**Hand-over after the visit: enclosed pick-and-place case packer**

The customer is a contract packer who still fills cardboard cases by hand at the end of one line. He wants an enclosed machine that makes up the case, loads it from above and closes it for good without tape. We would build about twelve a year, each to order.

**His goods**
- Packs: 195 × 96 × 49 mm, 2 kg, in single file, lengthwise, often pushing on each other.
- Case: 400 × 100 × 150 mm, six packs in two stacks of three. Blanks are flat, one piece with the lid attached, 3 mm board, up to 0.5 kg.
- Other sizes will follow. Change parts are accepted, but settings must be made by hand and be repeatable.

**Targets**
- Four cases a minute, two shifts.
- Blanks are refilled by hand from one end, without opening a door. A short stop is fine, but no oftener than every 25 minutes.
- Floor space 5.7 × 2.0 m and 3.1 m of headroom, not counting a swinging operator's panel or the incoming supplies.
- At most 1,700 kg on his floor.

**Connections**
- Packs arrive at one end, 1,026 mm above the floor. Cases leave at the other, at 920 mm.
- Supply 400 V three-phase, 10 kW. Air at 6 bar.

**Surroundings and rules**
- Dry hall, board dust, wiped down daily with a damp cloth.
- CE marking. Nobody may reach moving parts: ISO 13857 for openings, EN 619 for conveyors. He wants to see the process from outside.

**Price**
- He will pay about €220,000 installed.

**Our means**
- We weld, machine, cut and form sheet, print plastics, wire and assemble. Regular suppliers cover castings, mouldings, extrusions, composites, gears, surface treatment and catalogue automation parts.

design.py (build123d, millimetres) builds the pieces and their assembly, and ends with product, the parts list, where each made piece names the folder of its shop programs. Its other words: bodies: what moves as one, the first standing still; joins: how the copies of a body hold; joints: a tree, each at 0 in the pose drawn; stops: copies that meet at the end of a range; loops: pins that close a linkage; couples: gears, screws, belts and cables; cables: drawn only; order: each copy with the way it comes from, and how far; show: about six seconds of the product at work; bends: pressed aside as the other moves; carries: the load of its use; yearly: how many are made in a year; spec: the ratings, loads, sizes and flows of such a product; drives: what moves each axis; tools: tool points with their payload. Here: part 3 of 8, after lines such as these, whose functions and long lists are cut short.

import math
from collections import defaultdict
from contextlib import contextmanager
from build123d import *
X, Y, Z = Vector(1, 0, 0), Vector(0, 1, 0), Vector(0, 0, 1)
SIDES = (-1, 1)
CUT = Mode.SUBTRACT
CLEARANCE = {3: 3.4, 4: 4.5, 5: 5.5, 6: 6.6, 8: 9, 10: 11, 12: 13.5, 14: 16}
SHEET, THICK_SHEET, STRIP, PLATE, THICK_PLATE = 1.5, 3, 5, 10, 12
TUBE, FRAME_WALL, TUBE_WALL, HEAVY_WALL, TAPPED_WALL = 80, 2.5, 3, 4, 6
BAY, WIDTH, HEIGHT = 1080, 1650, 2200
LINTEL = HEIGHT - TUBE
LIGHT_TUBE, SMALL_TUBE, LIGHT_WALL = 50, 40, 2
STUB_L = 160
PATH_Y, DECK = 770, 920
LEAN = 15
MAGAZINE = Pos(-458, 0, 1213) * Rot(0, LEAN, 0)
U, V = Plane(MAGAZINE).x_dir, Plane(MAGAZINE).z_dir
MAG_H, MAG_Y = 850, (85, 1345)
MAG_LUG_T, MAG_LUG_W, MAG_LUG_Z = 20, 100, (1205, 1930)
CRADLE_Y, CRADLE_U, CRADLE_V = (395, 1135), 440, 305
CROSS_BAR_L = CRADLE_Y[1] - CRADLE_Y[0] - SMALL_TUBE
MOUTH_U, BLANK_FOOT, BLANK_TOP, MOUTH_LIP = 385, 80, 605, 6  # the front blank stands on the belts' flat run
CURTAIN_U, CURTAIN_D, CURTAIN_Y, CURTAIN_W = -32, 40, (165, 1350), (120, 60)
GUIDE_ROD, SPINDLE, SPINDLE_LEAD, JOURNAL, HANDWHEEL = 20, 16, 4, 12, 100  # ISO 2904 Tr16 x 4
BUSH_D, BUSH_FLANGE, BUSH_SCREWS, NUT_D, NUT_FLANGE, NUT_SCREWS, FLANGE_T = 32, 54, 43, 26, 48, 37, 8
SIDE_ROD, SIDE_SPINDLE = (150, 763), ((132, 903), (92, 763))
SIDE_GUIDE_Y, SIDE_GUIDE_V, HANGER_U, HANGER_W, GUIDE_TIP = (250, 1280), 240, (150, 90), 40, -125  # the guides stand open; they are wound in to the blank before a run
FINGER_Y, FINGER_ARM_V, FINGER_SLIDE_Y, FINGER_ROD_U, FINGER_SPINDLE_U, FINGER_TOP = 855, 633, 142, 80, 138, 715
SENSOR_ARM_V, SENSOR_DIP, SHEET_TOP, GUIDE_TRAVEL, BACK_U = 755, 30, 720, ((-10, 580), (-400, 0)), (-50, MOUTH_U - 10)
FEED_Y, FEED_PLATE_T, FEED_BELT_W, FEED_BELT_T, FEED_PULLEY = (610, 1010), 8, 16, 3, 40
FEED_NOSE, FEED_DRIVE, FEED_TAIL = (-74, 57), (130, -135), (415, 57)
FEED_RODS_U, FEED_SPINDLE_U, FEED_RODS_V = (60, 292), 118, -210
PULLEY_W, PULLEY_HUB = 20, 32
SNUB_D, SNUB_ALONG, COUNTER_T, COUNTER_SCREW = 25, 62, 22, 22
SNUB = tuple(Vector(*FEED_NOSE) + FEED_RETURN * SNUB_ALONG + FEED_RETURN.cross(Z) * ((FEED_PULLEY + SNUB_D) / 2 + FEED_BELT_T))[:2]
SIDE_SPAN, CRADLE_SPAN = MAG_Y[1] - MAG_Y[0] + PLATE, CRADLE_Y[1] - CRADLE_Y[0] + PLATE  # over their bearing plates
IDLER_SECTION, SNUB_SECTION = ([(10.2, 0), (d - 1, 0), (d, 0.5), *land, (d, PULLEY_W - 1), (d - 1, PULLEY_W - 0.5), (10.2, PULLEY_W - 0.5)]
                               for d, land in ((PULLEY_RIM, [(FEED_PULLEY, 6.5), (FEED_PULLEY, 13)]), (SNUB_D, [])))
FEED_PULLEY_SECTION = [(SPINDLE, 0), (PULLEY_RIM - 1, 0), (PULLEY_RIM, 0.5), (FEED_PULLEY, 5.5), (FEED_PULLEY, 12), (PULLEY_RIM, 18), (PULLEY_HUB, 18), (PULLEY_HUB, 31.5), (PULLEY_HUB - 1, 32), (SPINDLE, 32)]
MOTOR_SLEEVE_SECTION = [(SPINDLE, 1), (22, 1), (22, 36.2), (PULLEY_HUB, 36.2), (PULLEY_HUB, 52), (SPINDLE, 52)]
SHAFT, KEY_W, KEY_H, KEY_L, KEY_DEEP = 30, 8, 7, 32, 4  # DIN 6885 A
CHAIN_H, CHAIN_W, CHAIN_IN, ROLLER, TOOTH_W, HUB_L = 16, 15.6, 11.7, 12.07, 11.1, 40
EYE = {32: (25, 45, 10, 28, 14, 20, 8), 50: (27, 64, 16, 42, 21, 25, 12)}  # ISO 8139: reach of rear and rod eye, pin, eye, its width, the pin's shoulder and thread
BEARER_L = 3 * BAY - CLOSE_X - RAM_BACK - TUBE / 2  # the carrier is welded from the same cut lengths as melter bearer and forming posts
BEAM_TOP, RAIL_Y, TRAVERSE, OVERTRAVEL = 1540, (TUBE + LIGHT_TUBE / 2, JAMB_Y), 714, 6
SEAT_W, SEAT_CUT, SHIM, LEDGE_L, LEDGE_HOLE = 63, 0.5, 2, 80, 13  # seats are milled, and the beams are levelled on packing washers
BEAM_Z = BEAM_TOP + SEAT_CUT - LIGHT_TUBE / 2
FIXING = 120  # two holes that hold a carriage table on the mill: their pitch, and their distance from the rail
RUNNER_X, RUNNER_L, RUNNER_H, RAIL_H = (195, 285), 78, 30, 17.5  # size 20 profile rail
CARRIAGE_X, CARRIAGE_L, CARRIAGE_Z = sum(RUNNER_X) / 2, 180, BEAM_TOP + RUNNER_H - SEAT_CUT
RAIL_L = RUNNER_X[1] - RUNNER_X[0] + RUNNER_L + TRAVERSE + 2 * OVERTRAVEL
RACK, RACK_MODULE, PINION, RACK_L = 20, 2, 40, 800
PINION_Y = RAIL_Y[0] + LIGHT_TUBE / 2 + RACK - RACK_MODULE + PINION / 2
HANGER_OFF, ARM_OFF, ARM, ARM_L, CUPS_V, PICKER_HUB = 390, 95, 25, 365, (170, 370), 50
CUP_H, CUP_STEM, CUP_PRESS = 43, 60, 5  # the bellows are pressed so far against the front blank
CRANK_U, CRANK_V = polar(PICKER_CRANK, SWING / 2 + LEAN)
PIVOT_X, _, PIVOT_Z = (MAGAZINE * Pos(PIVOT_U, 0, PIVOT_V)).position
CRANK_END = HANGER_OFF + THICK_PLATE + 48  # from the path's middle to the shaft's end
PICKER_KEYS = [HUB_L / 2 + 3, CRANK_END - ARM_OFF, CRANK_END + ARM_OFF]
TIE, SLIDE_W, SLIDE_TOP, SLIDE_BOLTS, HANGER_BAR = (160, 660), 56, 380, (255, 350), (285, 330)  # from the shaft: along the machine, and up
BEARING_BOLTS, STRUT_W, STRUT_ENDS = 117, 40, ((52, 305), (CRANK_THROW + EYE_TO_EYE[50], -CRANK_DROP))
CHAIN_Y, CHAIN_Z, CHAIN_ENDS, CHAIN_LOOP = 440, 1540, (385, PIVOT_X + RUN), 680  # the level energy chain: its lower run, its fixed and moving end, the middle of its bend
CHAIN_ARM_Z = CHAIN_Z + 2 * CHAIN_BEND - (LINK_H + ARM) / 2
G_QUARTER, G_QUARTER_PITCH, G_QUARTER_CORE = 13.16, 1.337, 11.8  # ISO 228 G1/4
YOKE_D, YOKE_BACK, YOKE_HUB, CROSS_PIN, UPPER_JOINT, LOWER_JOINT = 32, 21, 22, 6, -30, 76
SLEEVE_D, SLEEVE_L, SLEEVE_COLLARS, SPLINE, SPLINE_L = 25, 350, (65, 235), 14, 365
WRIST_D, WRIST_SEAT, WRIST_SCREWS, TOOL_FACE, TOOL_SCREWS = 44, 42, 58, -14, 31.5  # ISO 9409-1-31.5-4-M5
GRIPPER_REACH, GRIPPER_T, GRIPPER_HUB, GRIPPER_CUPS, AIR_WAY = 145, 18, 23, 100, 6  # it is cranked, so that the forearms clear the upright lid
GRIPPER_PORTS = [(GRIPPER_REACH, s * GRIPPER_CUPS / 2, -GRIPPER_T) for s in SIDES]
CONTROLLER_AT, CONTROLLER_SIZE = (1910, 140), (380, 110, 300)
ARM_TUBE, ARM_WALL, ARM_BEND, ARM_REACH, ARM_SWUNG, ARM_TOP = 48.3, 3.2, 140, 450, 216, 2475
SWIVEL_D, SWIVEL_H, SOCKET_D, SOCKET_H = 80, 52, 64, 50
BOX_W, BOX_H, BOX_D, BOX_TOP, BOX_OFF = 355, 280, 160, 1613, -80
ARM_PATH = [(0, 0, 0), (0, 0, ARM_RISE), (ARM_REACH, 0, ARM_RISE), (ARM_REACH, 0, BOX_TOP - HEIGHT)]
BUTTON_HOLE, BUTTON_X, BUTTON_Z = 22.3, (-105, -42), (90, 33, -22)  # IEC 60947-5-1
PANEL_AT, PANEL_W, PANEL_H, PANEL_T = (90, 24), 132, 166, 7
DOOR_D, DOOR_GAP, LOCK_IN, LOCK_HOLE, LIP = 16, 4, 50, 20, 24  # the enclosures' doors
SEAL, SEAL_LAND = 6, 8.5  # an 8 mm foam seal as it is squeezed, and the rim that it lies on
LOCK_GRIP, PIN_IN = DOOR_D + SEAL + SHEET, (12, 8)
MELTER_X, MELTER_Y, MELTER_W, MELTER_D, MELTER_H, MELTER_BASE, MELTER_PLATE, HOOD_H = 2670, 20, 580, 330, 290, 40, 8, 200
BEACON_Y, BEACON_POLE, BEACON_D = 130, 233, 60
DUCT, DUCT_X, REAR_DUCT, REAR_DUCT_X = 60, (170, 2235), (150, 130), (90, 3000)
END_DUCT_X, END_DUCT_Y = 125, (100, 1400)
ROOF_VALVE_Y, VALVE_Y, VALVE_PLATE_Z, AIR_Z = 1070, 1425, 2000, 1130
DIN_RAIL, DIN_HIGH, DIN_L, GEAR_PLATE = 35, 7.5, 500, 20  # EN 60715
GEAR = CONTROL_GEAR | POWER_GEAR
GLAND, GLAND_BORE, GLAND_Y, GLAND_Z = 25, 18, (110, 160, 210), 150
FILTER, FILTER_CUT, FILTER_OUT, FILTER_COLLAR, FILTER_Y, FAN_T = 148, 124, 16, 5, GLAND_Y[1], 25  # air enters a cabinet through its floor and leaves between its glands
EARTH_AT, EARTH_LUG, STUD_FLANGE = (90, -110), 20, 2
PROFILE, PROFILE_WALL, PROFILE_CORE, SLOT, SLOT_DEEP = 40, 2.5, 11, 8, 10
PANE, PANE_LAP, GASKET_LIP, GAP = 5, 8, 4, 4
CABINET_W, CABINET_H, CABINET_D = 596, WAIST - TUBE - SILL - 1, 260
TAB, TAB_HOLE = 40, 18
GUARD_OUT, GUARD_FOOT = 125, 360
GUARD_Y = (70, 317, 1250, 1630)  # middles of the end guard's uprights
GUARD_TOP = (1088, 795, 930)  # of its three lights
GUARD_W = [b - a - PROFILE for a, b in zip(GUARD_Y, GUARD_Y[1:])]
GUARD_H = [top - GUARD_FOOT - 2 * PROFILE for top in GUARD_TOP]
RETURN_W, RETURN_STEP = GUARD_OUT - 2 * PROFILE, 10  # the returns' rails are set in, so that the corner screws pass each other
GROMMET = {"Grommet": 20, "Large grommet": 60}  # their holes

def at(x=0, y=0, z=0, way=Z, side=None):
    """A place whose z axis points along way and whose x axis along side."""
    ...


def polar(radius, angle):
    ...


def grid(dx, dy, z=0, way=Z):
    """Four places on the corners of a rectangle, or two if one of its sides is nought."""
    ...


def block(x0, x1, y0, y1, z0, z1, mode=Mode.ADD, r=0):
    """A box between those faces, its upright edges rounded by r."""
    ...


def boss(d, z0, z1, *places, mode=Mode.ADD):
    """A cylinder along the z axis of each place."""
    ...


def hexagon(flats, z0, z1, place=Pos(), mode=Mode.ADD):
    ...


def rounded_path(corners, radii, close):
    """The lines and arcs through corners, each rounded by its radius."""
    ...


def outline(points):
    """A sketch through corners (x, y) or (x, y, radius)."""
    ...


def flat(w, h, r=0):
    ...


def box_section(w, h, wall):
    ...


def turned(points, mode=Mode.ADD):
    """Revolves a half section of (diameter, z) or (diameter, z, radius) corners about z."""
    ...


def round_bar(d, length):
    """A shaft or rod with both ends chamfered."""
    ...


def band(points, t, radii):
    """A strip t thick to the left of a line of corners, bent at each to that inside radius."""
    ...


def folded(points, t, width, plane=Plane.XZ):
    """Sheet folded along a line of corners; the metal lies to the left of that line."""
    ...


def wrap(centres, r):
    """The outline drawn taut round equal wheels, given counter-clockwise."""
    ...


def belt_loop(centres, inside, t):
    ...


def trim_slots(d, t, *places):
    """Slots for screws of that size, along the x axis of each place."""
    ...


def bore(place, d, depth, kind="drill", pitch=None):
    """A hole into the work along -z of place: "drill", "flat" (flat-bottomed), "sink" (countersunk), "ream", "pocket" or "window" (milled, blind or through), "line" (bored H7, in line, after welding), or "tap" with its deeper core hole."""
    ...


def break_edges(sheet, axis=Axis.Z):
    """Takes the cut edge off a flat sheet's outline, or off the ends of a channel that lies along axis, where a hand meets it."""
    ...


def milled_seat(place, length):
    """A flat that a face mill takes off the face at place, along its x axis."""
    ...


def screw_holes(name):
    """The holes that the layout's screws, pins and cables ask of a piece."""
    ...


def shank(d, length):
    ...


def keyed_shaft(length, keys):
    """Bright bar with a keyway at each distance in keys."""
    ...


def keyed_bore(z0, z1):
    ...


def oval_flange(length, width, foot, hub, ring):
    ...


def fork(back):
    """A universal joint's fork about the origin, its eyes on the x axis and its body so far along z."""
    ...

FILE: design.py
def make_telescopic_shaft():
    with BuildPart() as piece:
        fork(YOKE_BACK + 6)
        hexagon(SPLINE, YOKE_BACK, SPLINE_L)
        boss(SLEEVE_D - 4.1, SPLINE_L - 10, SPLINE_L)
    return piece.part


def make_gripper():  # the vacuum runs inside it from the wrist to both cups
    with BuildPart() as piece:
        ends = [port[:2] for port in GRIPPER_PORTS]
        boss(WRIST_D + 2, -GRIPPER_HUB, 0)
        boss(28, -GRIPPER_T, 0, *[Pos(*end) for end in ends])
        for end in ends:
            extrude(Face(wrap([(0, 0), end], 8)), GRIPPER_T, dir=-Z)
        for end in ends:
            extrude(Pos(0, 0, -3) * Face(wrap([(0, 0), end], AIR_WAY / 2 - 0.5)), AIR_WAY, dir=-Z, mode=CUT)
        boss(AIR_WAY + 1, -3 - AIR_WAY, 0, mode=CUT)
        boss(G_QUARTER_CORE, -GRIPPER_T, -3, *[Pos(*end) for end in ends], mode=CUT)  # sintered at core size, and tapped G1/4
        screw_holes("Gripper")
    return piece.part


def make_robot_controller():
    with BuildPart() as piece:
        w, d, h = CONTROLLER_SIZE
        extrude(flat(w, d, 4), h)
        screw_holes("Robot controller")
    return piece.part


# ---------------------------------------------------------------- Picker

def rail_section(play):
    half = [(10 + play, 0), (10 + play, 8), (7.3 + play, 10), (7.3 + play, 12), (10 + play, 14), (10 + play, RAIL_H + play)]
    return Plane.YZ * outline(half + [(-y, z) for y, z in half[::-1]])


def carriage_table(k):
    """Its runners' seat is milled after welding."""
    s = SIDES[k]
    block(-CARRIAGE_L / 2, CARRIAGE_L / 2, *sorted((RAIL_Y[k] + s * 23, PATH_Y + s * HANGER_OFF)), 0, PLATE)
    boss(CLEARANCE[8], 0, PLATE, *Pos(0, RAIL_Y[k] - s * FIXING) * grid(FIXING, 0), mode=CUT)
    milled_seat(at(0, RAIL_Y[k], 0, -Z), CARRIAGE_L)


def rail_beam(length):
    extrude(box_section(LIGHT_TUBE, LIGHT_TUBE, STRIP), length)
    milled_seat(at(0, LIGHT_TUBE / 2, length / 2, Y, Z), length)


def make_near_picker_beam():
    with BuildPart() as piece:
        rail_beam(BAY + TUBE / 2)
        screw_holes("Near picker beam")
    return piece.part


def make_far_picker_beam():
    with BuildPart() as piece:
        rail_beam(BAY)
        screw_holes("Far picker beam")
    return piece.part


def make_frame_stub():
    with BuildPart() as piece:
        extrude(box_section(LIGHT_TUBE, LIGHT_TUBE, HEAVY_WALL), STUB_L)
    return piece.part


def make_beam_ledge():
    with BuildPart() as piece:
        extrude(flat(SMALL_TUBE, THICK_PLATE), LEDGE_L)
        screw_holes("Beam ledge")
    return piece.part


def make_ledge_washer():
    with BuildPart() as piece:
        turned([(8.4, 0), (24, 0), (24, 2), (8.4, 2)])
    return piece.part


def make_profile_rail():
    with BuildPart() as piece:
        extrude(rail_section(0), RAIL_L, dir=X)
        screw_holes("Profile rail")
    return piece.part


def make_runner():
    with BuildPart() as piece:
        block(-25, 25, -22, 22, 4.6, RUNNER_H)
        block(-RUNNER_L / 2, RUNNER_L / 2, -21, 21, 4.6, RUNNER_H - 1.5)
        extrude(rail_section(0.1), RUNNER_L, both=True, mode=CUT)
        screw_holes("Runner")
    return piece.part


def make_bumper():
    with BuildPart() as piece:
        block(-10, 10, -18, 18, 0, 26, r=2)
        screw_holes("Bumper")
    return piece.part


def make_traverse_motor():
    with BuildPart() as piece:
        extrude(flat(72, 72, 6), 8)
        turned([(0, -46), (55, -46), (55, 22), (100, 22, 4), (100, 108, 8), (80, 120, 4), (0, 120)])
        boss(SPINDLE + 0.1, -46, 60, mode=CUT)
        screw_holes("Traverse motor")
    return piece.part


def make_traverse_pinion():  # drawn to its pitch circle
    with BuildPart() as piece:
        middle = BEAM_Z - CARRIAGE_Z - PLATE
        boss(SPINDLE, middle, 59.9)
        boss(PINION, middle - RACK / 2, middle + RACK / 2)
    return piece.part


def make_traverse_rack():  # drawn to its pitch line
    with BuildPart() as piece:
        block(-RACK_L / 2, RACK_L / 2, -RACK / 2, RACK / 2, 0, RACK - RACK_MODULE - 0.1)
        screw_holes("Traverse rack")
    return piece.part


def make_picker_hanger():
    with BuildPart() as piece:
        (low, high), pad, table = HANGER_BAR, SLIDE_W / 2, CARRIAGE_Z - PIVOT_Z
        back, front = (CARRIAGE_X - PIVOT_X + s * CARRIAGE_L / 2 for s in SIDES)
        seat = [(pad, high, 10), (pad, CHAIN_Z - PIVOT_Z, 5), (-pad, CHAIN_Z - PIVOT_Z, 5), (-pad, high), (-pad - 16, high, 4), (-pad - 16, low, 4), (-pad, low), (-pad, SLIDE_BOLTS[0] - 20, 5), (pad, SLIDE_BOLTS[0] - 20, 5), (pad, low, 10)]
        horn = [(front, low, 20), (front, table + 20, 10), (TIE[0] + 45, table + 60, 30), (TIE[0] + 26, TIE[1] + 26, 6), (TIE[0] - 26, TIE[1] + 26, 6), (back, table + 20, 10), (back, table - 15, 10), (front - 60, table - 50, 30), (front - 60, high, 20)]
        extrude(outline(seat + horn), THICK_PLATE)
        for place in grid(SLIDE_W / 2, SLIDE_BOLTS[1] - SLIDE_BOLTS[0], THICK_PLATE):
            bore(Pos(0, sum(SLIDE_BOLTS) / 2) * place, 8, THICK_PLATE, "tap")
    return piece.part


def make_picker_slide():  # sets the shaft's height
    with BuildPart() as piece:
        half = SLIDE_W / 2
        extrude(outline([(-40, -80, 12), (40, -80, 12), (40, 80, 12), (half, 110, 20), (half, SLIDE_TOP, 5), (-half, SLIDE_TOP, 5), (-half, 110, 20), (-40, 80, 12)]), THICK_PLATE)
        boss(45, 0, THICK_PLATE, mode=CUT)
        trim_slots(8, THICK_PLATE, *[at(s * half / 2, z, side=Y) for s in SIDES for z in SLIDE_BOLTS])
        for s in SIDES:
            bore(at(*polar(s * BEARING_BOLTS / 2, 90 - LEAN), THICK_PLATE), 10, THICK_PLATE, "tap")
    return piece.part


def make_picker_strut():
    with BuildPart() as piece:
        extrude(Face(wrap(STRUT_ENDS, STRUT_W / 2)), THICK_PLATE)
    return piece.part


def make_near_carriage_table():
    with BuildPart() as piece:
        carriage_table(0)
        boss(56, 0, PLATE, Pos(0, PINION_Y), mode=CUT)
        screw_holes("Near carriage table")
    return piece.part


def make_far_carriage_table():
    with BuildPart() as piece:
        carriage_table(1)
        screw_holes("Far carriage table")
    return piece.part


def make_carriage_tie():
    with BuildPart() as piece:
        extrude(box_section(SMALL_TUBE, SMALL_TUBE, HEAVY_WALL), 2 * (HANGER_OFF - THICK_PLATE))
    return piece.part


def make_chain_arm():
    with BuildPart() as piece:
        extrude(box_section(ARM, ARM, LIGHT_WALL), LINTEL - CHAIN_ARM_Z + ARM / 2)
    return piece.part


def make_picker_anchor():
    with BuildPart() as piece:
        boss(SHAFT, 0, 3 * PLATE)
        screw_holes("Picker anchor")
    return piece.part


def make_picker_pin():
    with BuildPart() as piece:
        shoulder = EYE[50][5]
        turned([(0, shoulder + 11), (24, shoulder + 11), (24, shoulder), (15.97, shoulder), (15.97, 0), *shank(12, 18)])
        hexagon(8, shoulder + 5, shoulder + 11, mode=CUT)
    return piece.part


def make_picker_shaft():
    with BuildPart() as piece:
        keyed_shaft(CRANK_END + HANGER_OFF, PICKER_KEYS)
    return piece.part


def make_picker_hub():
    with BuildPart() as piece:
        extrude(flat(PICKER_HUB, PICKER_HUB), HUB_L / 2, both=True)
        keyed_bore(-HUB_L, HUB_L)
        screw_holes("Picker hub")
    return piece.part


def make_picker_crank():
    with BuildPart() as piece:
        extrude(outline([(PICKER_HUB / 2, -22), (CRANK_U, -22, 10), (CRANK_U + 16, CRANK_V - 20, 20), (CRANK_U + 16, CRANK_V + 16, 14), (CRANK_U - 16, CRANK_V + 16, 14), (PICKER_HUB / 2, 22)]), THICK_PLATE)
        screw_holes("Picker crank")
    return piece.part


def make_picker_arm():  # also the vacuum manifold of its two cups
    with BuildPart() as piece:
        extrude(box_section(ARM, ARM, HEAVY_WALL), ARM_L)
        screw_holes("Picker arm")
    return piece.part


def make_arm_cap():
    with BuildPart() as piece:
        extrude(flat(ARM, ARM, HEAVY_WALL + 1), THICK_SHEET)
    return piece.part


def make_picker_bearing():
    with BuildPart() as piece:
        oval_flange(148, 80, 13, 31, 39.7)
        screw_holes("Picker bearing")
    return piece.part


def make_suction_cup():
    with BuildPart() as piece:
        bellows = [(17, 14), (46, 22), (28, 31), (50, CUP_H), (46, CUP_H), (22, 31), (38, 22), (6, 16)]
        turned([(6, -8), (G_QUARTER, -8), (G_QUARTER, 0), (17, 0), *[(d, CUP_STEM + z) for d, z in bellows]])
    return piece.part


def make_vacuum_generator():
    with BuildPart() as piece:
        turned([(6, -8), (G_QUARTER, -8), (G_QUARTER, 0), (18, 0), (18, 36), (13, 38), (13, 48), (6, 48)])
    return piece.part


# ---------------------------------------------------------------- End guard

def make_near_guard_corner():
    with BuildPart() as piece:
        extrude(door_profile(0, 90), GUARD_TOP[0] - GUARD_FOOT)
        screw_holes("Near guard corner")
    return piece.part


def make_far_guard_corner():
    with BuildPart() as piece:
        extrude(door_profile(0, 270), GUARD_TOP[2] - GUARD_FOOT)
        screw_holes("Far guard corner")
    return piece.part

def make_near_guard_stile():
    with BuildPart() as piece:
        extrude(door_profile(180), GUARD_TOP[0] - GUARD_FOOT)
        screw_holes("Near guard stile")
    return piece.part


def make_far_guard_stile():
    with BuildPart() as piece:
        extrude(door_profile(180), GUARD_TOP[2] - GUARD_FOOT)
        screw_holes("Far guard stile")
    return piece.part


def make_near_mullion():
    with BuildPart() as piece:
        extrude(door_profile(90, 270), GUARD_H[0] + PROFILE)
        screw_holes("Near mullion")
    return piece.part


def make_far_mullion():
    with BuildPart() as piece:
        extrude(door_profile(90, 270), GUARD_H[2] + PROFILE)
        screw_holes("Far mullion")
    return piece.part


def make_guard_sill():
    with BuildPart() as piece:
        extrude(door_profile(0), GUARD_Y[3] - GUARD_Y[0] - PROFILE)
        screw_holes("Guard sill")
    return piece.part


def make_near_guard_rail():
    with BuildPart() as piece:
        extrude(door_profile(0), GUARD_W[0])
        screw_holes("Near guard rail")
    return piece.part


def make_middle_guard_rail():
    with BuildPart() as piece:
        extrude(door_profile(0), GUARD_W[1])
        screw_holes("Middle guard rail")
    return piece.part


def make_far_guard_rail():
    with BuildPart() as piece:
        extrude(door_profile(0), GUARD_W[2])
        screw_holes("Far guard rail")
    return piece.part


def make_return_rail():
    with BuildPart() as piece:
        extrude(door_profile(0), RETURN_W)
        screw_holes("Return rail")
    return piece.part


def make_near_guard_pane():
    with BuildPart() as piece:
        infill(GUARD_W[0], GUARD_H[0], PANE)
    return piece.part


def make_middle_guard_pane():
    with BuildPart() as piece:
        infill(GUARD_W[1], GUARD_H[1], PANE)
    return piece.part


def make_far_guard_pane():
    with BuildPart() as piece:
        infill(GUARD_W[2], GUARD_H[2], PANE)
    return piece.part


def make_near_return_pane():
    with BuildPart() as piece:
        infill(RETURN_W, GUARD_H[0] - 2 * RETURN_STEP, PANE)
    return piece.part


def make_far_return_pane():
    with BuildPart() as piece:
        infill(RETURN_W, GUARD_H[2] - 2 * RETURN_STEP, PANE)
    return piece.part


def make_near_guard_gasket():
    with BuildPart() as piece:
        gasket(GUARD_W[0], GUARD_H[0], PANE)
    return piece.part


def make_middle_guard_gasket():
    with BuildPart() as piece:
        gasket(GUARD_W[1], GUARD_H[1], PANE)
    return piece.part


def make_far_guard_gasket():
    with BuildPart() as piece:
        gasket(GUARD_W[2], GUARD_H[2], PANE)
    return piece.part


def make_near_return_gasket():
    with BuildPart() as piece:
        gasket(RETURN_W, GUARD_H[0] - 2 * RETURN_STEP, PANE)
    return piece.part


def make_far_return_gasket():
    with BuildPart() as piece:
        gasket(RETURN_W, GUARD_H[2] - 2 * RETURN_STEP, PANE)
    return piece.part


def make_guard_tab():
    with BuildPart() as piece:
        extrude(flat(TAB, STRIP), 2 * TAB)
        screw_holes("Guard tab")
    return piece.part


# ---------------------------------------------------------------- Magazine

def upright_u(v, x=-MAG_LUG_T):
    """Where the upright plane at x crosses height v of the magazine."""
    return (x - MAGAZINE.position.X - v * V.X) / U.X


def mitre(z, angle, keep):
    split(bisect_by=Plane(Pos(0, 0, z) * Rot(0, angle, 0)), keep=keep)


def window(v0, v1, gap=0):
    """The opening of a side frame between two heights."""
    inner = -MAG_LUG_T - LIGHT_TUBE - gap
    return outline([(LIGHT_TUBE + gap, v0), (upright_u(v0, inner), v0), (upright_u(v1, inner), v1), (LIGHT_TUBE + gap, v1)])


def curtain_cap(k):
    """Closes a sloping bar and reaches out to its light curtain."""
    y, half = CURTAIN_Y[k] - MAG_Y[k], LIGHT_TUBE / 2
    block(0, LIGHT_TUBE, -half, half, 0, THICK_SHEET, r=3)
    block(CURTAIN_U - 12, 10, -half, half, 0, THICK_SHEET, r=3)
    block(CURTAIN_U - 12, CURTAIN_U + 12, -half, y + 25, 0, THICK_SHEET, r=3)


def spindle(span):
    """A lead screw that runs through two plates span apart overall, with a seat for its counter and handwheel at one end and a collar's at the other."""
    turned([(0, -29 - COUNTER_T), (JOURNAL - 0.02, -29 - COUNTER_T), (JOURNAL - 0.02, -1.2), (SPINDLE, -1.2), (SPINDLE, span + 13), (SPINDLE - 2, span + 14), (0, span + 14)])


def slider_seats(nut, rods, t):
    boss(NUT_D + 0.3, 0, t, Pos(*nut), mode=CUT)
    boss(BUSH_D + 0.3, 0, t, *[Pos(*rod) for rod in rods], mode=CUT)


def make_sloping_bar():
    with BuildPart() as piece:
        extrude(box_section(LIGHT_TUBE, LIGHT_TUBE, LIGHT_WALL), MAG_H)
    return piece.part


def make_magazine_foot_bar():
    with BuildPart() as piece:
        extrude(box_section(LIGHT_TUBE, LIGHT_TUBE, LIGHT_WALL), MAG_H)
        mitre(upright_u(LIGHT_TUBE / 2) - LIGHT_TUBE, LEAN, Keep.BOTTOM)
    return piece.part


def make_magazine_head_bar():
    with BuildPart() as piece:
        extrude(box_section(LIGHT_TUBE, LIGHT_TUBE, LIGHT_WALL), MAG_H)
        mitre(upright_u(MAG_H - LIGHT_TUBE / 2) - LIGHT_TUBE, LEAN, Keep.BOTTOM)
    return piece.part


def make_magazine_upright():
    with BuildPart() as piece:
        extrude(box_section(LIGHT_TUBE, LIGHT_TUBE, LIGHT_WALL), MAG_H, both=True)
        mitre(0, LEAN, Keep.TOP)
        mitre((MAG_H - 2 * LIGHT_TUBE) / V.Z, LEAN, Keep.BOTTOM)
    return piece.part


def make_magazine_beam():
    with BuildPart() as piece:
        extrude(box_section(LIGHT_TUBE, LIGHT_TUBE, LIGHT_WALL), MAG_Y[1] - MAG_Y[0] - LIGHT_TUBE)
    return piece.part


def make_mounting_lug():
    with BuildPart() as piece:
        extrude(flat(MAG_LUG_T, TUBE), MAG_LUG_W)
        screw_holes("Mounting lug")
    return piece.part


def make_far_cradle_stub():
    with BuildPart() as piece:
        extrude(box_section(SMALL_TUBE, SMALL_TUBE, LIGHT_WALL), MAG_Y[1] - CRADLE_Y[1] - (LIGHT_TUBE - SMALL_TUBE) / 2)
    return piece.part


def make_cradle_leg():
    with BuildPart() as piece:
        extrude(box_section(SMALL_TUBE, SMALL_TUBE, LIGHT_WALL), CRADLE_V)
    return piece.part


def make_cradle_side():
    with BuildPart() as piece:
        extrude(box_section(SMALL_TUBE, SMALL_TUBE, LIGHT_WALL), CRADLE_U - 2 * SMALL_TUBE)
    return piece.part


def make_cradle_cross_bar():
    with BuildPart() as piece:
        extrude(box_section(SMALL_TUBE, SMALL_TUBE, LIGHT_WALL), CROSS_BAR_L)
    return piece.part


def make_tube_cap():
    with BuildPart() as piece:
        extrude(flat(SMALL_TUBE, SMALL_TUBE, LIGHT_WALL + 1), SHEET)
    return piece.part


def make_near_bearing_bar():
    with BuildPart() as piece:
        extrude(flat(PLATE, TUBE), CRADLE_U - 2 * SMALL_TUBE)
        screw_holes("Near bearing bar")
    return piece.part


def make_far_bearing_bar():
    with BuildPart() as piece:
        extrude(flat(PLATE, TUBE), CRADLE_U - 2 * SMALL_TUBE)
        screw_holes("Far bearing bar")
    return piece.part


def make_near_spindle_plate():
    with BuildPart() as piece:
        extrude(window(SHEET_TOP + 10, MAG_H - LIGHT_TUBE), PLATE)
        screw_holes("Near spindle plate")
    return piece.part


def make_far_spindle_plate():
    with BuildPart() as piece:
        extrude(window(SHEET_TOP + 10, MAG_H - LIGHT_TUBE), PLATE)
        screw_holes("Far spindle plate")
    return piece.part


def make_spindle_lug():
    with BuildPart() as piece:
        rise = SIDE_SPINDLE[0][1] - MAG_H + 22
        extrude(outline([(-35, 0), (25, 0), (25, rise, 5), (-35, rise, 5)]), PLATE)  # wider on the counter's side
        screw_holes("Spindle lug")
    return piece.part


def make_finger_foot_plate():
    with BuildPart() as piece:
        block(FINGER_ROD_U - 25, FINGER_SPINDLE_U + 25, MAG_Y[0] + LIGHT_TUBE / 2 - FINGER_SLIDE_Y, 22, 0, PLATE)
        screw_holes("Finger foot plate")
    return piece.part


def make_finger_head_plate():
    with BuildPart() as piece:
        block(PLATE, FINGER_SPINDLE_U + 25, MAG_Y[0] + LIGHT_TUBE / 2 - FINGER_SLIDE_Y, 22, 0, PLATE)
        screw_holes("Finger head plate")
    return piece.part


def make_near_curtain_cap():
    with BuildPart() as piece:
        curtain_cap(0)
        screw_holes("Near curtain cap")
    return piece.part


def make_far_curtain_cap():
    with BuildPart() as piece:
        curtain_cap(1)
        screw_holes("Far curtain cap")
    return piece.part


def make_magazine_sheet():
    with BuildPart() as piece:
        extrude(window(LIGHT_TUBE + 2, SHEET_TOP, 2), SHEET)
        screw_holes("Magazine sheet")
    return piece.part


def make_sheet_tab():
    with BuildPart() as piece:
        extrude(flat(PLATE, 25), 30)
        screw_holes("Sheet tab")
    return piece.part


def make_light_curtain_transceiver():
    with BuildPart() as piece:
        extrude(flat(CURTAIN_D, CURTAIN_W[0], 8), MAG_H)
        block(-8, 8, CURTAIN_W[0] / 2 - 1, CURTAIN_W[0], 20, MAG_H - 20, CUT)
        screw_holes("Light curtain transceiver")
    return piece.part


def make_light_curtain_mirror():
    with BuildPart() as piece:
        extrude(flat(CURTAIN_D, CURTAIN_W[1], 8), MAG_H)
        block(-8, 8, -CURTAIN_W[1], 1 - CURTAIN_W[1] / 2, 20, MAG_H - 20, CUT)
        screw_holes("Light curtain mirror")
    return piece.part


def make_plain_bush():
    with BuildPart() as piece:
        turned([(SPINDLE + 0.08, 1), (24, 1), (24, 0), (SPINDLE + 2.05, 0), (SPINDLE + 2.05, -8), (SPINDLE + 0.08, -8)])
    return piece.part


def make_clamp_collar():
    with BuildPart() as piece:
        turned([(SPINDLE, 0), (31, 0), (32, 0.5), (32, 10.5), (31, 11), (SPINDLE, 11)])
        block(0, 17, -0.7, 0.7, 0, 11, CUT)
    return piece.part


def make_ball_bush():
    with BuildPart() as piece:
        turned([(GUIDE_ROD + 0.06, FLANGE_T), (BUSH_FLANGE, FLANGE_T), (BUSH_FLANGE, 0), (BUSH_D, 0), (BUSH_D, -34), (GUIDE_ROD + 0.06, -34)])
        screw_holes("Ball bush")
    return piece.part


def make_spindle_nut():
    with BuildPart() as piece:
        turned([(SPINDLE + 0.1, FLANGE_T), (NUT_FLANGE, FLANGE_T), (NUT_FLANGE, 0), (NUT_D, 0), (NUT_D, -24), (SPINDLE + 0.1, -24)])
        screw_holes("Spindle nut")
    return piece.part


def make_side_guide_spindle():
    with BuildPart() as piece:
        spindle(SIDE_SPAN)
    return piece.part


def make_feed_spindle():
    with BuildPart() as piece:
        spindle(CRADLE_SPAN)
    return piece.part


def make_finger_spindle():
    with BuildPart() as piece:
        spindle(FINGER_TOP + PLATE)
    return piece.part


def make_side_guide_rod():
    with BuildPart() as piece:
        round_bar(GUIDE_ROD, SIDE_SPAN - PLATE)
        screw_holes("Side guide rod")
    return piece.part


def make_guide_rod():
    with BuildPart() as piece:
        round_bar(GUIDE_ROD, CRADLE_SPAN - PLATE)
        screw_holes("Guide rod")
    return piece.part


def make_position_counter():
    with BuildPart() as piece:
        extrude(outline([(17, -17, 12), (17, 17, 12), (-52, 17, 4), (-52, -17, 4)]), COUNTER_T - 0.1)
        block(-52, -51, -12, 12, 5, 16, CUT)
        boss(JOURNAL + 0.1, 0, COUNTER_T, mode=CUT)  # its hollow shaft is not drawn apart
        boss(12, -1.2, 0, Pos(-COUNTER_SCREW, 0))  # its foot
        screw_holes("Position counter")
    return piece.part


def make_handwheel():
    with BuildPart() as piece:
        turned([(JOURNAL, 0), (28, 0), (28, 16), (HANDWHEEL, 20, 6), (HANDWHEEL, 36, 6), (HANDWHEEL - 26, 36, 6), (HANDWHEEL - 36, 28), (30, 26), (28, 30), (JOURNAL, 30)])
        screw_holes("Handwheel")
    return piece.part


def make_hand_crank():
    with BuildPart() as piece:
        boss(28, 0, 36)
        block(-55, 55, -12, 12, 30, 46, r=11)
        boss(22, 46, 105, Pos(-42, 0))
        boss(JOURNAL, 0, 30, mode=CUT)
        screw_holes("Hand crank")
    return piece.part


def make_near_guide_hanger():
    with BuildPart() as piece:
        (u, v), leg = SIDE_SPINDLE[0], HANGER_U[0]
        block(leg - HANGER_W / 2, leg + HANGER_W / 2, SIDE_GUIDE_V - 20, SIDE_ROD[1], 0, THICK_PLATE, r=3)
        block(u - 27, SIDE_ROD[0] + 30, SIDE_ROD[1] - 32, v + 30, 0, THICK_PLATE, r=8)
        slider_seats((u, v), [SIDE_ROD], THICK_PLATE)
        screw_holes("Near guide hanger")
    return piece.part


def make_far_guide_hanger():
    with BuildPart() as piece:
        (u, v), leg = SIDE_SPINDLE[1], HANGER_U[1]
        block(leg - HANGER_W / 2, leg + HANGER_W / 2, SIDE_GUIDE_V - 20, SIDE_ROD[1], 0, THICK_PLATE, r=3)
        block(u - 30, SIDE_ROD[0] + 30, v - 32, v + 32, 0, THICK_PLATE, r=8)
        slider_seats((u, v), [SIDE_ROD], THICK_PLATE)
        screw_holes("Far guide hanger")
    return piece.part


def make_side_guide():  # its inner end turns in to retain the blanks
    with BuildPart() as piece:
        folded([(GUIDE_TIP, 16), (GUIDE_TIP + 45, 0), (MOUTH_U - 10, 0), (MOUTH_U + 12, -13)], THICK_SHEET, 40)
    return piece.part


def make_guide_back():
    with BuildPart() as piece:
        extrude(flat(30, PLATE), BACK_U[1] - BACK_U[0])
        screw_holes("Guide back")
    return piece.part


def make_finger_slider():
    with BuildPart() as piece:
        block(PLATE, FINGER_SPINDLE_U + 28, -29, 29, 0, THICK_PLATE, r=3)
        slider_seats((FINGER_SPINDLE_U, 0), [(FINGER_ROD_U, 0)], THICK_PLATE)
        screw_holes("Finger slider")
    return piece.part


def make_finger_arm():
    with BuildPart() as piece:
        extrude(box_section(SMALL_TUBE, SMALL_TUBE, LIGHT_WALL), FINGER_Y - FINGER_SLIDE_Y + SMALL_TUBE)
    return piece.part


def make_top_finger():  # its inner end turns down to retain the blanks
    with BuildPart() as piece:
        folded([(GUIDE_TIP, 18), (GUIDE_TIP + 70, 0), (MOUTH_U - 10, 0), (MOUTH_U + 12, -13)], THICK_SHEET, 35)
    return piece.part


def make_belt_plate():
    with BuildPart() as piece:
        (nose, v), tail, foot = FEED_NOSE, FEED_TAIL[0], FEED_RODS_V - 35
        top = BLANK_FOOT + MOUTH_LIP  # a lip retains the front blank's foot
        lip = [(MOUTH_U + 22, v + 18), (MOUTH_U + 12, top, 3), (MOUTH_U + 3, top, 2), (MOUTH_U - 2.5, v + 18)]
        extrude(outline([(nose - 18, v + 18, 15), (nose - 18, v - 18, 15), (SNUB[0] - 10, SNUB[1] - 12, 10), (SNUB[0] + 45, SNUB[1] - 12, 10), (85, -160), (28, -175, 5), (28, foot, 5), (340, foot, 5), (tail + 15, -60, 5), (tail + 15, v + 18, 15), *lip]), FEED_PLATE_T)
        slider_seats((FEED_SPINDLE_U, FEED_RODS_V), [(u, FEED_RODS_V) for u in FEED_RODS_U], FEED_PLATE_T)
        screw_holes("Belt plate")
    return piece.part


def make_belt_plate_tie():
    with BuildPart() as piece:
        boss(GUIDE_ROD, 0, FEED_Y[1] - FEED_Y[0] - FEED_PLATE_T)
        screw_holes("Belt plate tie")
    return piece.part


def make_cradle_sheet():  # guards the picker below the light curtain
    with BuildPart() as piece:
        block(-CRADLE_V, SMALL_TUBE, CRADLE_Y[0] - SMALL_TUBE / 2, CRADLE_Y[1] + SMALL_TUBE / 2, 0, SHEET, r=4)
        screw_holes("Cradle sheet")
    return piece.part


def make_belt_rail():
    with BuildPart() as piece:
        extrude(flat(PULLEY_W, FEED_PULLEY), FEED_TAIL[0] - FEED_NOSE[0] - FEED_PULLEY - 20)
        screw_holes("Belt rail")
    return piece.part


def make_nose_cheek():
    with BuildPart() as piece:
        extrude(outline([(-18, -18, 17), (105, -18, 2), (105, 18, 2), (-18, 18, 17)]), THICK_SHEET)
        boss(17, 0, THICK_SHEET, mode=CUT)
        screw_holes("Nose cheek")
    return piece.part


def make_snub_roller():
    with BuildPart() as piece:
        turned(SNUB_SECTION)
    return piece.part


def make_feed_idler():
    with BuildPart() as piece:
        turned(IDLER_SECTION)
    return piece.part


def make_feed_pulley():
    with BuildPart() as piece:
        turned(FEED_PULLEY_SECTION)
        screw_holes("Feed pulley")
    return piece.part


def make_spring_pin():
    with BuildPart() as piece:
        turned([(3, 0), (5, 0), (5, 1 - PULLEY_HUB), (4.4, -PULLEY_HUB), (3, -PULLEY_HUB)])
    return piece.part


def make_shoulder_screw():
    with BuildPart() as piece:
        turned([(0, 27), (16, 27), (16, 20), (9.96, 20), (9.96, 0), *shank(8, 13)])
        hexagon(5, 23, 27, mode=CUT)
    return piece.part


def make_feed_shaft():
    with BuildPart() as piece:
        round_bar(SPINDLE, FEED_Y[1] - FEED_Y[0] + 95)
        screw_holes("Feed shaft")
    return piece.part


def make_feed_belt():
    with BuildPart() as piece:
        extrude(belt_loop([FEED_NOSE, FEED_DRIVE, FEED_TAIL], FEED_PULLEY, FEED_BELT_T), FEED_BELT_W)
    return piece.part


def make_feed_gearmotor():
    with BuildPart() as piece:
        block(-35, 35, -35, 35, 0, 36, r=8)
        boss(44, 30, 125, at(0, 12, 24, X))
        boss(22.1, 0, 36, mode=CUT)
        screw_holes("Feed gearmotor")
    return piece.part


def make_feed_gearmotor_sleeve():
    with BuildPart() as piece:
        turned(MOTOR_SLEEVE_SECTION)
        screw_holes("Feed gearmotor sleeve")
    return piece.part


def make_photo_eye():
    with BuildPart() as piece:
        block(-16, 16, -10, 10, 0, 12, r=2)
        boss(8, 10, 12, at(0, 0, 6, Y))
        boss(8, 10, 20, at(0, 0, 6, -Y))
        screw_holes("Photo-eye")
    return piece.part


# ---------------------------------------------------------------- Cabinets and pendant

def enclosure_wrap(w, h, d):
    """Back and two sides. x runs from the hinges to the lock, y inward from the door's face."""
    folded([(w, LOCK_GRIP), (w, d), (0, d), (0, LOCK_GRIP)], SHEET, h - 2 * THICK_SHEET, Plane.XY)


def enclosure_frame(w, h):
    """The land for the door's seal, with a lip for the lock."""
    extrude(flat(w, h, 2), SHEET)
    block(SEAL_LAND - w / 2, w / 2 - LIP, SEAL_LAND - h / 2, h / 2 - SEAL_LAND, 0, SHEET, CUT, r=2)


def enclosure_seal(w, h):
    """Foam on the door's rim, drawn as the shut door squeezes it; its corners fill those of the tray."""
    x, y, corner = w / 2 - DOOR_GAP, h / 2 - DOOR_GAP, 3 * SHEET
    block(-x, x, -y, y, DOOR_D, DOOR_D + SEAL + 0.3)
    block(corner - x, x - corner, corner - y, y - corner, DOOR_D, LOCK_GRIP, CUT)
    for place in grid(2 * x - corner, 2 * y - corner, SHEET):
        extrude(place * flat(corner, corner), DOOR_D - SHEET)


def enclosure_end(w, d):
    extrude(outline([(0, LOCK_GRIP), (w, LOCK_GRIP), (w, d, 2 * SHEET), (0, d, 2 * SHEET)]), THICK_SHEET)


def enclosure_door(w, h):
    """A shallow tray, its face on z = 0."""
    x, y = w / 2 - DOOR_GAP, h / 2 - DOOR_GAP
    folded([(-x, DOOR_D), (-x, 0), (x, 0), (x, DOOR_D)], SHEET, 2 * y - 6 * SHEET)
    folded([(-y, DOOR_D), (-y, 0), (y, 0), (y, DOOR_D)], SHEET, 2 * x - 6 * SHEET, Plane.YZ)
    boss(LOCK_HOLE + 0.3, 0, SHEET, Pos(w / 2 - LOCK_IN, 0), mode=CUT)


def din_device(w, h, d, modules=1):
    """Control gear that clips on a top-hat rail: terminal steps above and below, and a seam between its modules."""
    block(-w / 2, w / 2, -h / 2, h / 2, DIN_HIGH - 3, 0.7 * d)
    for k in range(modules):
        block(w * (k / modules - 0.5) + 0.4, w * ((k + 1) / modules - 0.5) - 0.4, -0.3 * h, 0.3 * h, 0.7 * d, d)
    block(-w, w, -DIN_RAIL / 2, DIN_RAIL / 2, DIN_HIGH - 1, DIN_HIGH, CUT)
    block(-w, w, 0.5 - DIN_RAIL / 2, DIN_RAIL / 2 - 0.5, 0, DIN_HIGH, CUT)


def vent_filter(wall):
    """A grille whose collar lies in the cut-out, with two arms that snap in behind the wall. Its filter mat is left off"""
    edge, back = FILTER_CUT / 2, -wall - FILTER_COLLAR
    extrude(flat(FILTER, FILTER, 4), FILTER_OUT)
    extrude(flat(FILTER_CUT - 0.4, FILTER_CUT - 0.4, 2), back)
    block(2 - edge, edge - 2, 2 - edge, edge - 2, back, FILTER_OUT - 3, CUT)
    block(-edge - 2, edge + 2, -12, 12, back + 1, FILTER_OUT - 3, CUT)
    arm = [(edge - 2, FILTER_OUT - 3), (edge - 0.4, FILTER_OUT - 3), (edge - 0.4, -wall), (edge + 0.6, -wall), (edge - 0.6, back + 2), (edge - 2, back + 2)]
    for s in SIDES:
        extrude(Plane.XZ * outline([(s * x, z) for x, z in arm]), 10, both=True)
    with Locations((0, 0, FILTER_OUT)), GridLocations(0, 10, 1, 12):
        Box(FILTER_CUT - 10, 7, 8, mode=CUT)


def grommet_ring(d):
    turned([(d - 6, 2), (d + 6, 2), (d + 6, 0), (d, 0), (d, -STRIP), (d - 6, -STRIP)])


def trunking(w, h, length):
    extrude(band([(-w / 2, h - 1), (-w / 2, 0), (w / 2, 0), (w / 2, h - 1)], 1, [1, 1]), length)


def trunking_lid(w, h, length):
    extrude(band([(-w / 2, h - 12), (-w / 2, h - 1), (w / 2, h - 1), (w / 2, h - 12)], 1, [0, 0]), length)


def make_cabinet_wrap():
    with BuildPart() as piece:
        enclosure_wrap(CABINET_W, CABINET_H, CABINET_D)
        extrude(at(CABINET_W, FILTER_Y, 0, X) * flat(FILTER_CUT, FILTER_CUT, 2), -SHEET, mode=CUT)
        screw_holes("Cabinet wrap")
    return piece.part


def make_cabinet_roof():
    with BuildPart() as piece:
        enclosure_end(CABINET_W, CABINET_D)
    return piece.part


def make_cabinet_floor():
    with BuildPart() as piece:
        enclosure_end(CABINET_W, CABINET_D)
        extrude(Pos(CABINET_W / 2, FILTER_Y) * flat(FILTER_CUT, FILTER_CUT, 2), THICK_SHEET, mode=CUT)
        screw_holes("Cabinet floor")
    return piece.part


def make_cabinet_door():
    with BuildPart() as piece:
        enclosure_door(CABINET_W, CABINET_H)
        screw_holes("Cabinet door")
    return piece.part


def make_cabinet_frame():
    with BuildPart() as piece:
        enclosure_frame(CABINET_W, CABINET_H)
    return piece.part


def make_cabinet_seal():
    with BuildPart() as piece:
        enclosure_seal(CABINET_W, CABINET_H)
    return piece.part


def make_pendant_frame():
    with BuildPart() as piece:
        enclosure_frame(BOX_H, BOX_W)
        break_edges(piece.part)
    return piece.part


def make_pendant_seal():
    with BuildPart() as piece:
        enclosure_seal(BOX_H, BOX_W)
    return piece.part


def make_pendant_wrap():
    with BuildPart() as piece:
        enclosure_wrap(BOX_H, BOX_W, BOX_D)
        screw_holes("Pendant wrap")
    return piece.part


def make_pendant_end():
    with BuildPart() as piece:
        enclosure_end(BOX_H, BOX_D)
    return piece.part


def make_pendant_doubler():
    with BuildPart() as piece:
        block(-BOX_W / 2 + THICK_SHEET + 1, BOX_W / 2 - THICK_SHEET - 1, -34, BOX_D / 2 - 5, 0, STRIP, r=3)
        screw_holes("Pendant doubler")
    return piece.part


def make_pendant_door():
    with BuildPart() as piece:
        enclosure_door(BOX_H, BOX_W)
        for u, v in [(-z, -x) for x in BUTTON_X for z in BUTTON_Z]:
            boss(BUTTON_HOLE, 0, SHEET, Pos(u, v), mode=CUT)
            block(u - 12.9, u, v - 1.6, v + 1.6, 0, SHEET, CUT)
        extrude(Pos(-PANEL_AT[1], -PANEL_AT[0]) * flat(PANEL_H - 12, PANEL_W - 30, 1), SHEET, mode=CUT)
        screw_holes("Pendant door")
    return piece.part


def make_gear_plate():
    with BuildPart() as piece:
        folded([(-150, GEAR_PLATE), (-150, 0), (150, 0), (150, GEAR_PLATE)], THICK_SHEET, DIN_L + 20)
        screw_holes("Gear plate")
    return piece.part


def make_concealed_hinge():
    with BuildPart() as piece:
        block(SHEET - PIN_IN[0], -5, 16, 36, 0, 10)
        extrude(outline([(0, -3), (21, -3), (21, 21), (-6, 21), (-6, 17), (17, 17), (17, 3), (0, 3)]), 10)
        boss(8, 0, 10)
        boss(4, -10.2, 0)
        boss(7, -12, -10.2)
    return piece.part


def make_concealed_hinge_eye():
    with BuildPart() as piece:
        edge = DOOR_GAP + SHEET - PIN_IN[0]
        block(edge, -3.7, -4, 5.5, -24, -0.1)
        block(edge, 4, -4, 5.5, -24, -13)
        boss(9, -10.1, -0.1)
        boss(4.1, -11, 0, mode=CUT)
        screw_holes("Concealed hinge eye")
    return piece.part


def make_lock_housing():
    with BuildPart() as piece:
        turned([(14.1, 4), (24, 4), (28, 0), (LOCK_HOLE, 0), (LOCK_HOLE, -19.4), (12.1, -19.4), (12.1, -4), (14.1, -4)])
    return piece.part


def make_lock_insert():
    with BuildPart() as piece:
        turned([(0, 0), (14, 0), (14, -3.9), (12, -3.9), (12, -LOCK_GRIP), (0, -LOCK_GRIP)])
        block(-1.5, 1.5, -5, 5, 0, 3.5)
        screw_holes("Lock insert")
    return piece.part


def make_lock_nut():
    with BuildPart() as piece:
        hexagon(27, 0, 5)
        boss(LOCK_HOLE, 0, 5, mode=CUT)
    return piece.part


def make_lock_cam():
    with BuildPart() as piece:
        block(-9, LOCK_IN - LIP + 10, -9, 9, -3, 0, r=4)
        screw_holes("Lock cam")
    return piece.part


def make_top_hat_rail():
    with BuildPart() as piece:
        half = DIN_RAIL / 2
        extrude(Plane.YZ * band([(-half, DIN_HIGH - 1), (4 - half, DIN_HIGH - 1), (4 - half, 0), (half - 4, 0), (half - 4, DIN_HIGH - 1), (half, DIN_HIGH - 1)], 1, [0] * 4), DIN_L / 2, both=True)
        screw_holes("Top-hat rail")
    return piece.part


def make_isolator():
    with BuildPart() as piece:
        extrude(flat(100, 140, 6), 85)
        extrude(flat(66, 66, 4), 90)
        boss(12.1, 60, 90, mode=CUT)
        boss(28, 70, 92, at(z=40, way=-Y))
        screw_holes("Isolator")
    return piece.part


def make_isolator_handle():
    with BuildPart() as piece:
        boss(12, 60.1, 91)
        boss(54, 90.2, 98)
        block(-7, 7, -30, 30, 98, 120, r=4)
        boss(8, -8, 8, at(0, 18, 108, X), mode=CUT)
    return piece.part


def make_breakers():
    with BuildPart() as piece:
        din_device(*GEAR["Breakers"], 11)
    return piece.part


def make_contactors():
    with BuildPart() as piece:
        din_device(*GEAR["Contactors"], 2)
    return piece.part


def make_inverter():
    with BuildPart() as piece:
        din_device(*GEAR["Conveyor inverter"])
    return piece.part


def make_power_supply():
    with BuildPart() as piece:
        din_device(*GEAR["Power supply"])
    return piece.part


def make_controller():
    with BuildPart() as piece:
        din_device(*GEAR["Controller"], 5)
    return piece.part


def make_safety_relay():
    with BuildPart() as piece:
        din_device(*GEAR["Safety relay"])
    return piece.part


def make_terminals():
    with BuildPart() as piece:
        din_device(*GEAR["Terminals"], 16)
    return piece.part


def make_filter_fan():  # its blades and their guard are left off
    with BuildPart() as piece:
        vent_filter(THICK_SHEET)
        seat = at(z=-THICK_SHEET - FILTER_COLLAR, way=-Z)
        extrude(seat * flat(FILTER_CUT - 0.4, FILTER_CUT - 0.4, 2), FAN_T)
        boss(FILTER_CUT - 8, 0, FAN_T, seat, mode=CUT)
        boss(50, 0, FAN_T, seat)
        for turn in (45, -45):
            extrude(seat * Rot(0, 0, turn) * flat(FILTER_CUT, 5), 4)
    return piece.part


def make_outlet_filter():
    with BuildPart() as piece:
        vent_filter(SHEET)
    return piece.part


def make_cable_gland():
    with BuildPart() as piece:
        turned([(GLAND_BORE, 24), (26, 24), (30, 18), (30, 0), (GLAND, 0), (GLAND, -9), (GLAND_BORE, -9)])
    return piece.part


def make_gland_nut():
    with BuildPart() as piece:
        hexagon(32, 0, 6)
        boss(GLAND, 0, 6, mode=CUT)
    return piece.part


def make_grommet():
    with BuildPart() as piece:
        grommet_ring(GROMMET["Grommet"])
    return piece.part


def make_large_grommet():
    with BuildPart() as piece:
        grommet_ring(GROMMET["Large grommet"])
    return piece.part


def make_earth_stud():
    with BuildPart() as piece:
        boss(14, 0, STUD_FLANGE)
        boss(6, 0, STUD_FLANGE + 12)
    return piece.part


def make_earth_lug():
    with BuildPart() as piece:
        boss(12, 0, 1)
        block(0, 14, -2.4, 2.4, 0, 1)
        boss(5.6, 12, EARTH_LUG, at(z=3, way=X))
        boss(6.4, 0, 1, mode=CUT)
    return piece.part


def make_earth_nut():
    with BuildPart() as piece:
        hexagon(10, 0, 5.2)
        turned([(0, 5.2), (9.4, 5.2), (8, 7), (0, 7)])
        boss(6, 0, 7, mode=CUT)
    return piece.part


def make_pendant_arm():
    with BuildPart() as piece:
        with BuildSketch(Plane(ARM_PATH[0])):
            Circle(ARM_TUBE / 2)
            Circle(ARM_TUBE / 2 - ARM_WALL, mode=CUT)
        sweep(path=rounded_path([Vector(p) for p in ARM_PATH], [0, ARM_BEND, ARM_BEND, 0], False))
    return piece.part


def make_swivel_base():
    with BuildPart() as piece:
        turned([(30, 0), (SWIVEL_D, 0), (SWIVEL_D, SWIVEL_H - 8), (SWIVEL_D - 12, SWIVEL_H), (56.1, SWIVEL_H), (56.1, 26), (62.1, 26), (62.1, 6), (30, 6)])
    return piece.part


def make_swivel_socket():
    with BuildPart() as piece:
        top = SWIVEL_H + SOCKET_H
        turned([(40, 6.1), (62, 6.1), (62, 25.9), (56, 25.9), (56, SWIVEL_H + 0.2), (SOCKET_D, SWIVEL_H + 0.2), (SOCKET_D, top - 2), (SOCKET_D - 4, top), (ARM_TUBE + 0.1, top), (ARM_TUBE + 0.1, SWIVEL_H), (40, SWIVEL_H)])
        screw_holes("Swivel socket")
    return piece.part


def make_button_bezel():
    with BuildPart() as piece:
        block(-15, 15, -16, 28, 0, 2, r=2)
        boss(29.5, 2, 11)
        boss(22, -14, 0)
        block(-1.5, 1.5, 0, 12.6, -SHEET, 0)
        boss(22.7, 3, 11, mode=CUT)
    return piece.part


def make_contact_block():
    with BuildPart() as piece:
        block(-15, 15, -20, 20, -52, -SHEET, r=2)
        boss(22, -15, 0, mode=CUT)
        block(-0.7, 0.7, 0, 21, -15, 0, CUT)
    return piece.part


def make_green_button():
    with BuildPart() as piece:
        boss(22.5, 7, 13)
    return piece.part


def make_red_button():
    with BuildPart() as piece:
        boss(22.5, 7, 13)
    return piece.part


def make_blue_button():
    with BuildPart() as piece:
        boss(22.5, 7, 13)
    return piece.part


def make_white_button():
    with BuildPart() as piece:
        boss(22.5, 7, 13)
    return piece.part


def make_stop_button_body():
    with BuildPart() as piece:
        boss(60, 0, 1.5)
        boss(29.5, 1.5, 11)
        boss(22, -14, 0)
        block(-1.5, 1.5, 0, 12.6, -SHEET, 0)
        boss(18.2, -4, 11, mode=CUT)
    return piece.part


def make_stop_button_head():
    with BuildPart() as piece:
        turned([(0, 1), (18, 1), (18, 20), (40, 20), (40, 34, 4), (0, 39)])
    return piece.part


def make_operator_panel():
    with BuildPart() as piece:
        extrude(flat(PANEL_W, PANEL_H, 4), PANEL_T)
        extrude(flat(PANEL_W - 30.4, PANEL_H - 12.4, 1), -40)
        block(-48, 48, 32, 62, PANEL_T - 1, PANEL_T, CUT)  # the display
        keys = [(-39 + 26 * i, y, 16) for i in range(4) for y in (19, 1)] + [(-48 + 15 * i, -22 - 15 * j, 12) for i in range(3) for j in range(4)]
        keys += [(20, -24, 12), (6, -38, 12), (34, -38, 12), (20, -52, 12), (6, -67, 12), (34, -67, 12), (52, -30, 12), (52, -48, 12), (52, -67, 12)]
        for size in (12, 16):
            with Locations(*[(x, y, PANEL_T) for x, y, w in keys if w == size]):
                Box(size, 12, 1.6)
        screw_holes("Operator panel")
    return piece.part


def make_reset_box():
    with BuildPart() as piece:
        extrude(flat(58, 62, 5), 45)
        boss(28, 45, 54)
        boss(22, -50, 50, at(-10, 0, 24, Y))
        screw_holes("Reset box")
    return piece.part


def make_stop_box():
    with BuildPart() as piece:
        extrude(flat(68, 68, 6), 53)
        boss(18.2, 39, 53, mode=CUT)
        boss(18, 34, 50, at(z=22, way=X))
        screw_holes("Stop box")
    return piece.part


# ---------------------------------------------------------------- Roof

def make_beacon_pole():
    with BuildPart() as piece:
        turned([(16, 3), (28, 3), (28, 0), (56, 0), (56, 5), (25, 5), (25, BEACON_POLE), (16, BEACON_POLE)])
        screw_holes("Beacon pole")
    return piece.part


def make_beacon_base():  # with its cap on a tie rod
    with BuildPart() as piece:
        cap = [(12, 150), (BEACON_D, 150), (BEACON_D, 168, 5), (0, 168)]
        turned([(d, BEACON_POLE + z, *r) for d, z, *r in [(0, 0), (BEACON_D - 12, 0), (BEACON_D, 8), (BEACON_D, 30), (12, 30), *cap]])
    return piece.part


def make_beacon_lens():
    with BuildPart() as piece:
        turned([(12, BEACON_POLE + 30), (BEACON_D - 2, BEACON_POLE + 30), (BEACON_D - 2, BEACON_POLE + 150), (12, BEACON_POLE + 150)])
    return piece.part


def make_front_duct():
    with BuildPart() as piece:
        trunking(DUCT, DUCT, DUCT_X[1] - DUCT_X[0])
        screw_holes("Front duct")
    return piece.part


def make_front_duct_lid():
    with BuildPart() as piece:
        trunking_lid(DUCT, DUCT, DUCT_X[1] - DUCT_X[0])
    return piece.part


def make_end_duct():
    with BuildPart() as piece:
        trunking(DUCT, DUCT, END_DUCT_Y[1] - END_DUCT_Y[0])
        screw_holes("End duct")
    return piece.part


def make_end_duct_lid():
    with BuildPart() as piece:
        trunking_lid(DUCT, DUCT, END_DUCT_Y[1] - END_DUCT_Y[0])
    return piece.part


def make_rear_duct():
    with BuildPart() as piece:
        trunking(*REAR_DUCT, REAR_DUCT_X[1] - REAR_DUCT_X[0])
        screw_holes("Rear duct")
    return piece.part


def make_rear_duct_lid():
    with BuildPart() as piece:
        trunking_lid(*REAR_DUCT, REAR_DUCT_X[1] - REAR_DUCT_X[0])
    return piece.part


def make_duct_bracket():
    with BuildPart() as piece:
        extrude(flat(TAB, THICK_PLATE), END_DUCT_X + DUCT / 2 - TUBE)
        screw_holes("Duct bracket")
    return piece.part


def make_melter_bearer():
    with BuildPart() as piece:
        extrude(box_section(LIGHT_TUBE, LIGHT_TUBE, TUBE_WALL), BEARER_L)
    return piece.part


def make_melter_plate():
    with BuildPart() as piece:
        block(-28, MELTER_W + 50, -12, MELTER_D - 10, 0, MELTER_PLATE, r=5)
        block(60, MELTER_W - 60, 70, MELTER_D - 70, 0, MELTER_PLATE, CUT, r=20)
        break_edges(piece.part)
        screw_holes("Melter plate")
    return piece.part

def make_melter_base():
    with BuildPart() as piece:
        block(0, MELTER_W + 20, 0, MELTER_D, 0, MELTER_BASE)
        for k in range(3):
            block(0, MELTER_W + 20, 6 + 108 * k, 108 * (k + 1), 4, MELTER_BASE - 6, CUT)
        block(MELTER_W + 20, MELTER_W + 45, 90, 240, 0, STRIP)
        block(-25, 0, 90, 240, 0, STRIP)
        low = MELTER_BASE
        block(-5, 0, 12, 150, low - 6, low + MELTER_H - 6)  # the control face
        with Locations(*[(-5, 105, low + 65 + 26 * k) for k in range(6)], *[(-5, 35, low + 110 + 22 * k) for k in range(3)], *[(-5, 45 + 40 * k, low + 225) for k in range(3)]):
            Box(4, 18, 14)
        with Locations((-5, 45, low + 250), (-5, 90, low + 250), (-5, 60, low + 30)):
            Box(4, 34, 18, mode=CUT)
        screw_holes("Melter base")
    return piece.part


def make_melter_casing():
    with BuildPart() as piece:
        low, top = MELTER_BASE, MELTER_BASE + MELTER_H
        extrude(Plane.YZ * outline([(0, low), (MELTER_D, low), (MELTER_D, top, 10), (6, top, 10), (0, top - 90)]), MELTER_W)
        for k in range(9):
            block(0, 4, 170 + 16 * k, 178 + 16 * k, low + 20, top - 20, CUT)
        block(MELTER_W / 2 - 60, MELTER_W / 2 - 57, 0, 9, top - 50, top, CUT)
        block(20, MELTER_W - 20, 0, 6, top - 85, top - 50, CUT)
        block(MELTER_W, MELTER_W + 20, 0, 80, low, low + 80)
        for z, inset in ((0, 0), (HOOD_H, 10)):  # the pump's hood
            with BuildSketch(Plane.XY.offset(MELTER_BASE + MELTER_H + z)):
                with Locations((235, 170)):
                    RectangleRounded(330 - 2 * inset, 150 - 2 * inset, 10)
        loft()
        block(MELTER_W - 110, MELTER_W + 10, -14, 0, MELTER_BASE + 4, MELTER_BASE + 68)  # the manifold
        boss(56, 0, 16, at(MELTER_W - 136, 0, MELTER_BASE + 36, -Y))
        place = at(MELTER_W, 30, MELTER_BASE + 170, X)  # its air regulator
        boss(20, 0, 70, place)
        boss(44, -50, 35, place * at(z=80, way=Y))
        boss(36, 0, 60, place * at(0, 15, 80, Vector(-1, 1, 1), Vector(0, 1, -1)))
    return piece.part


def make_melter_front_cover():
    with BuildPart() as piece:
        block(12, MELTER_W - 4, -5, 0, MELTER_BASE + 72, MELTER_BASE + 198)
    return piece.part


def make_valve_plate():
    with BuildPart() as piece:
        block(0, WIDTH - VALVE_Y - 10, 0, 250, 0, STRIP, r=5)
        screw_holes("Valve plate")
    return piece.part
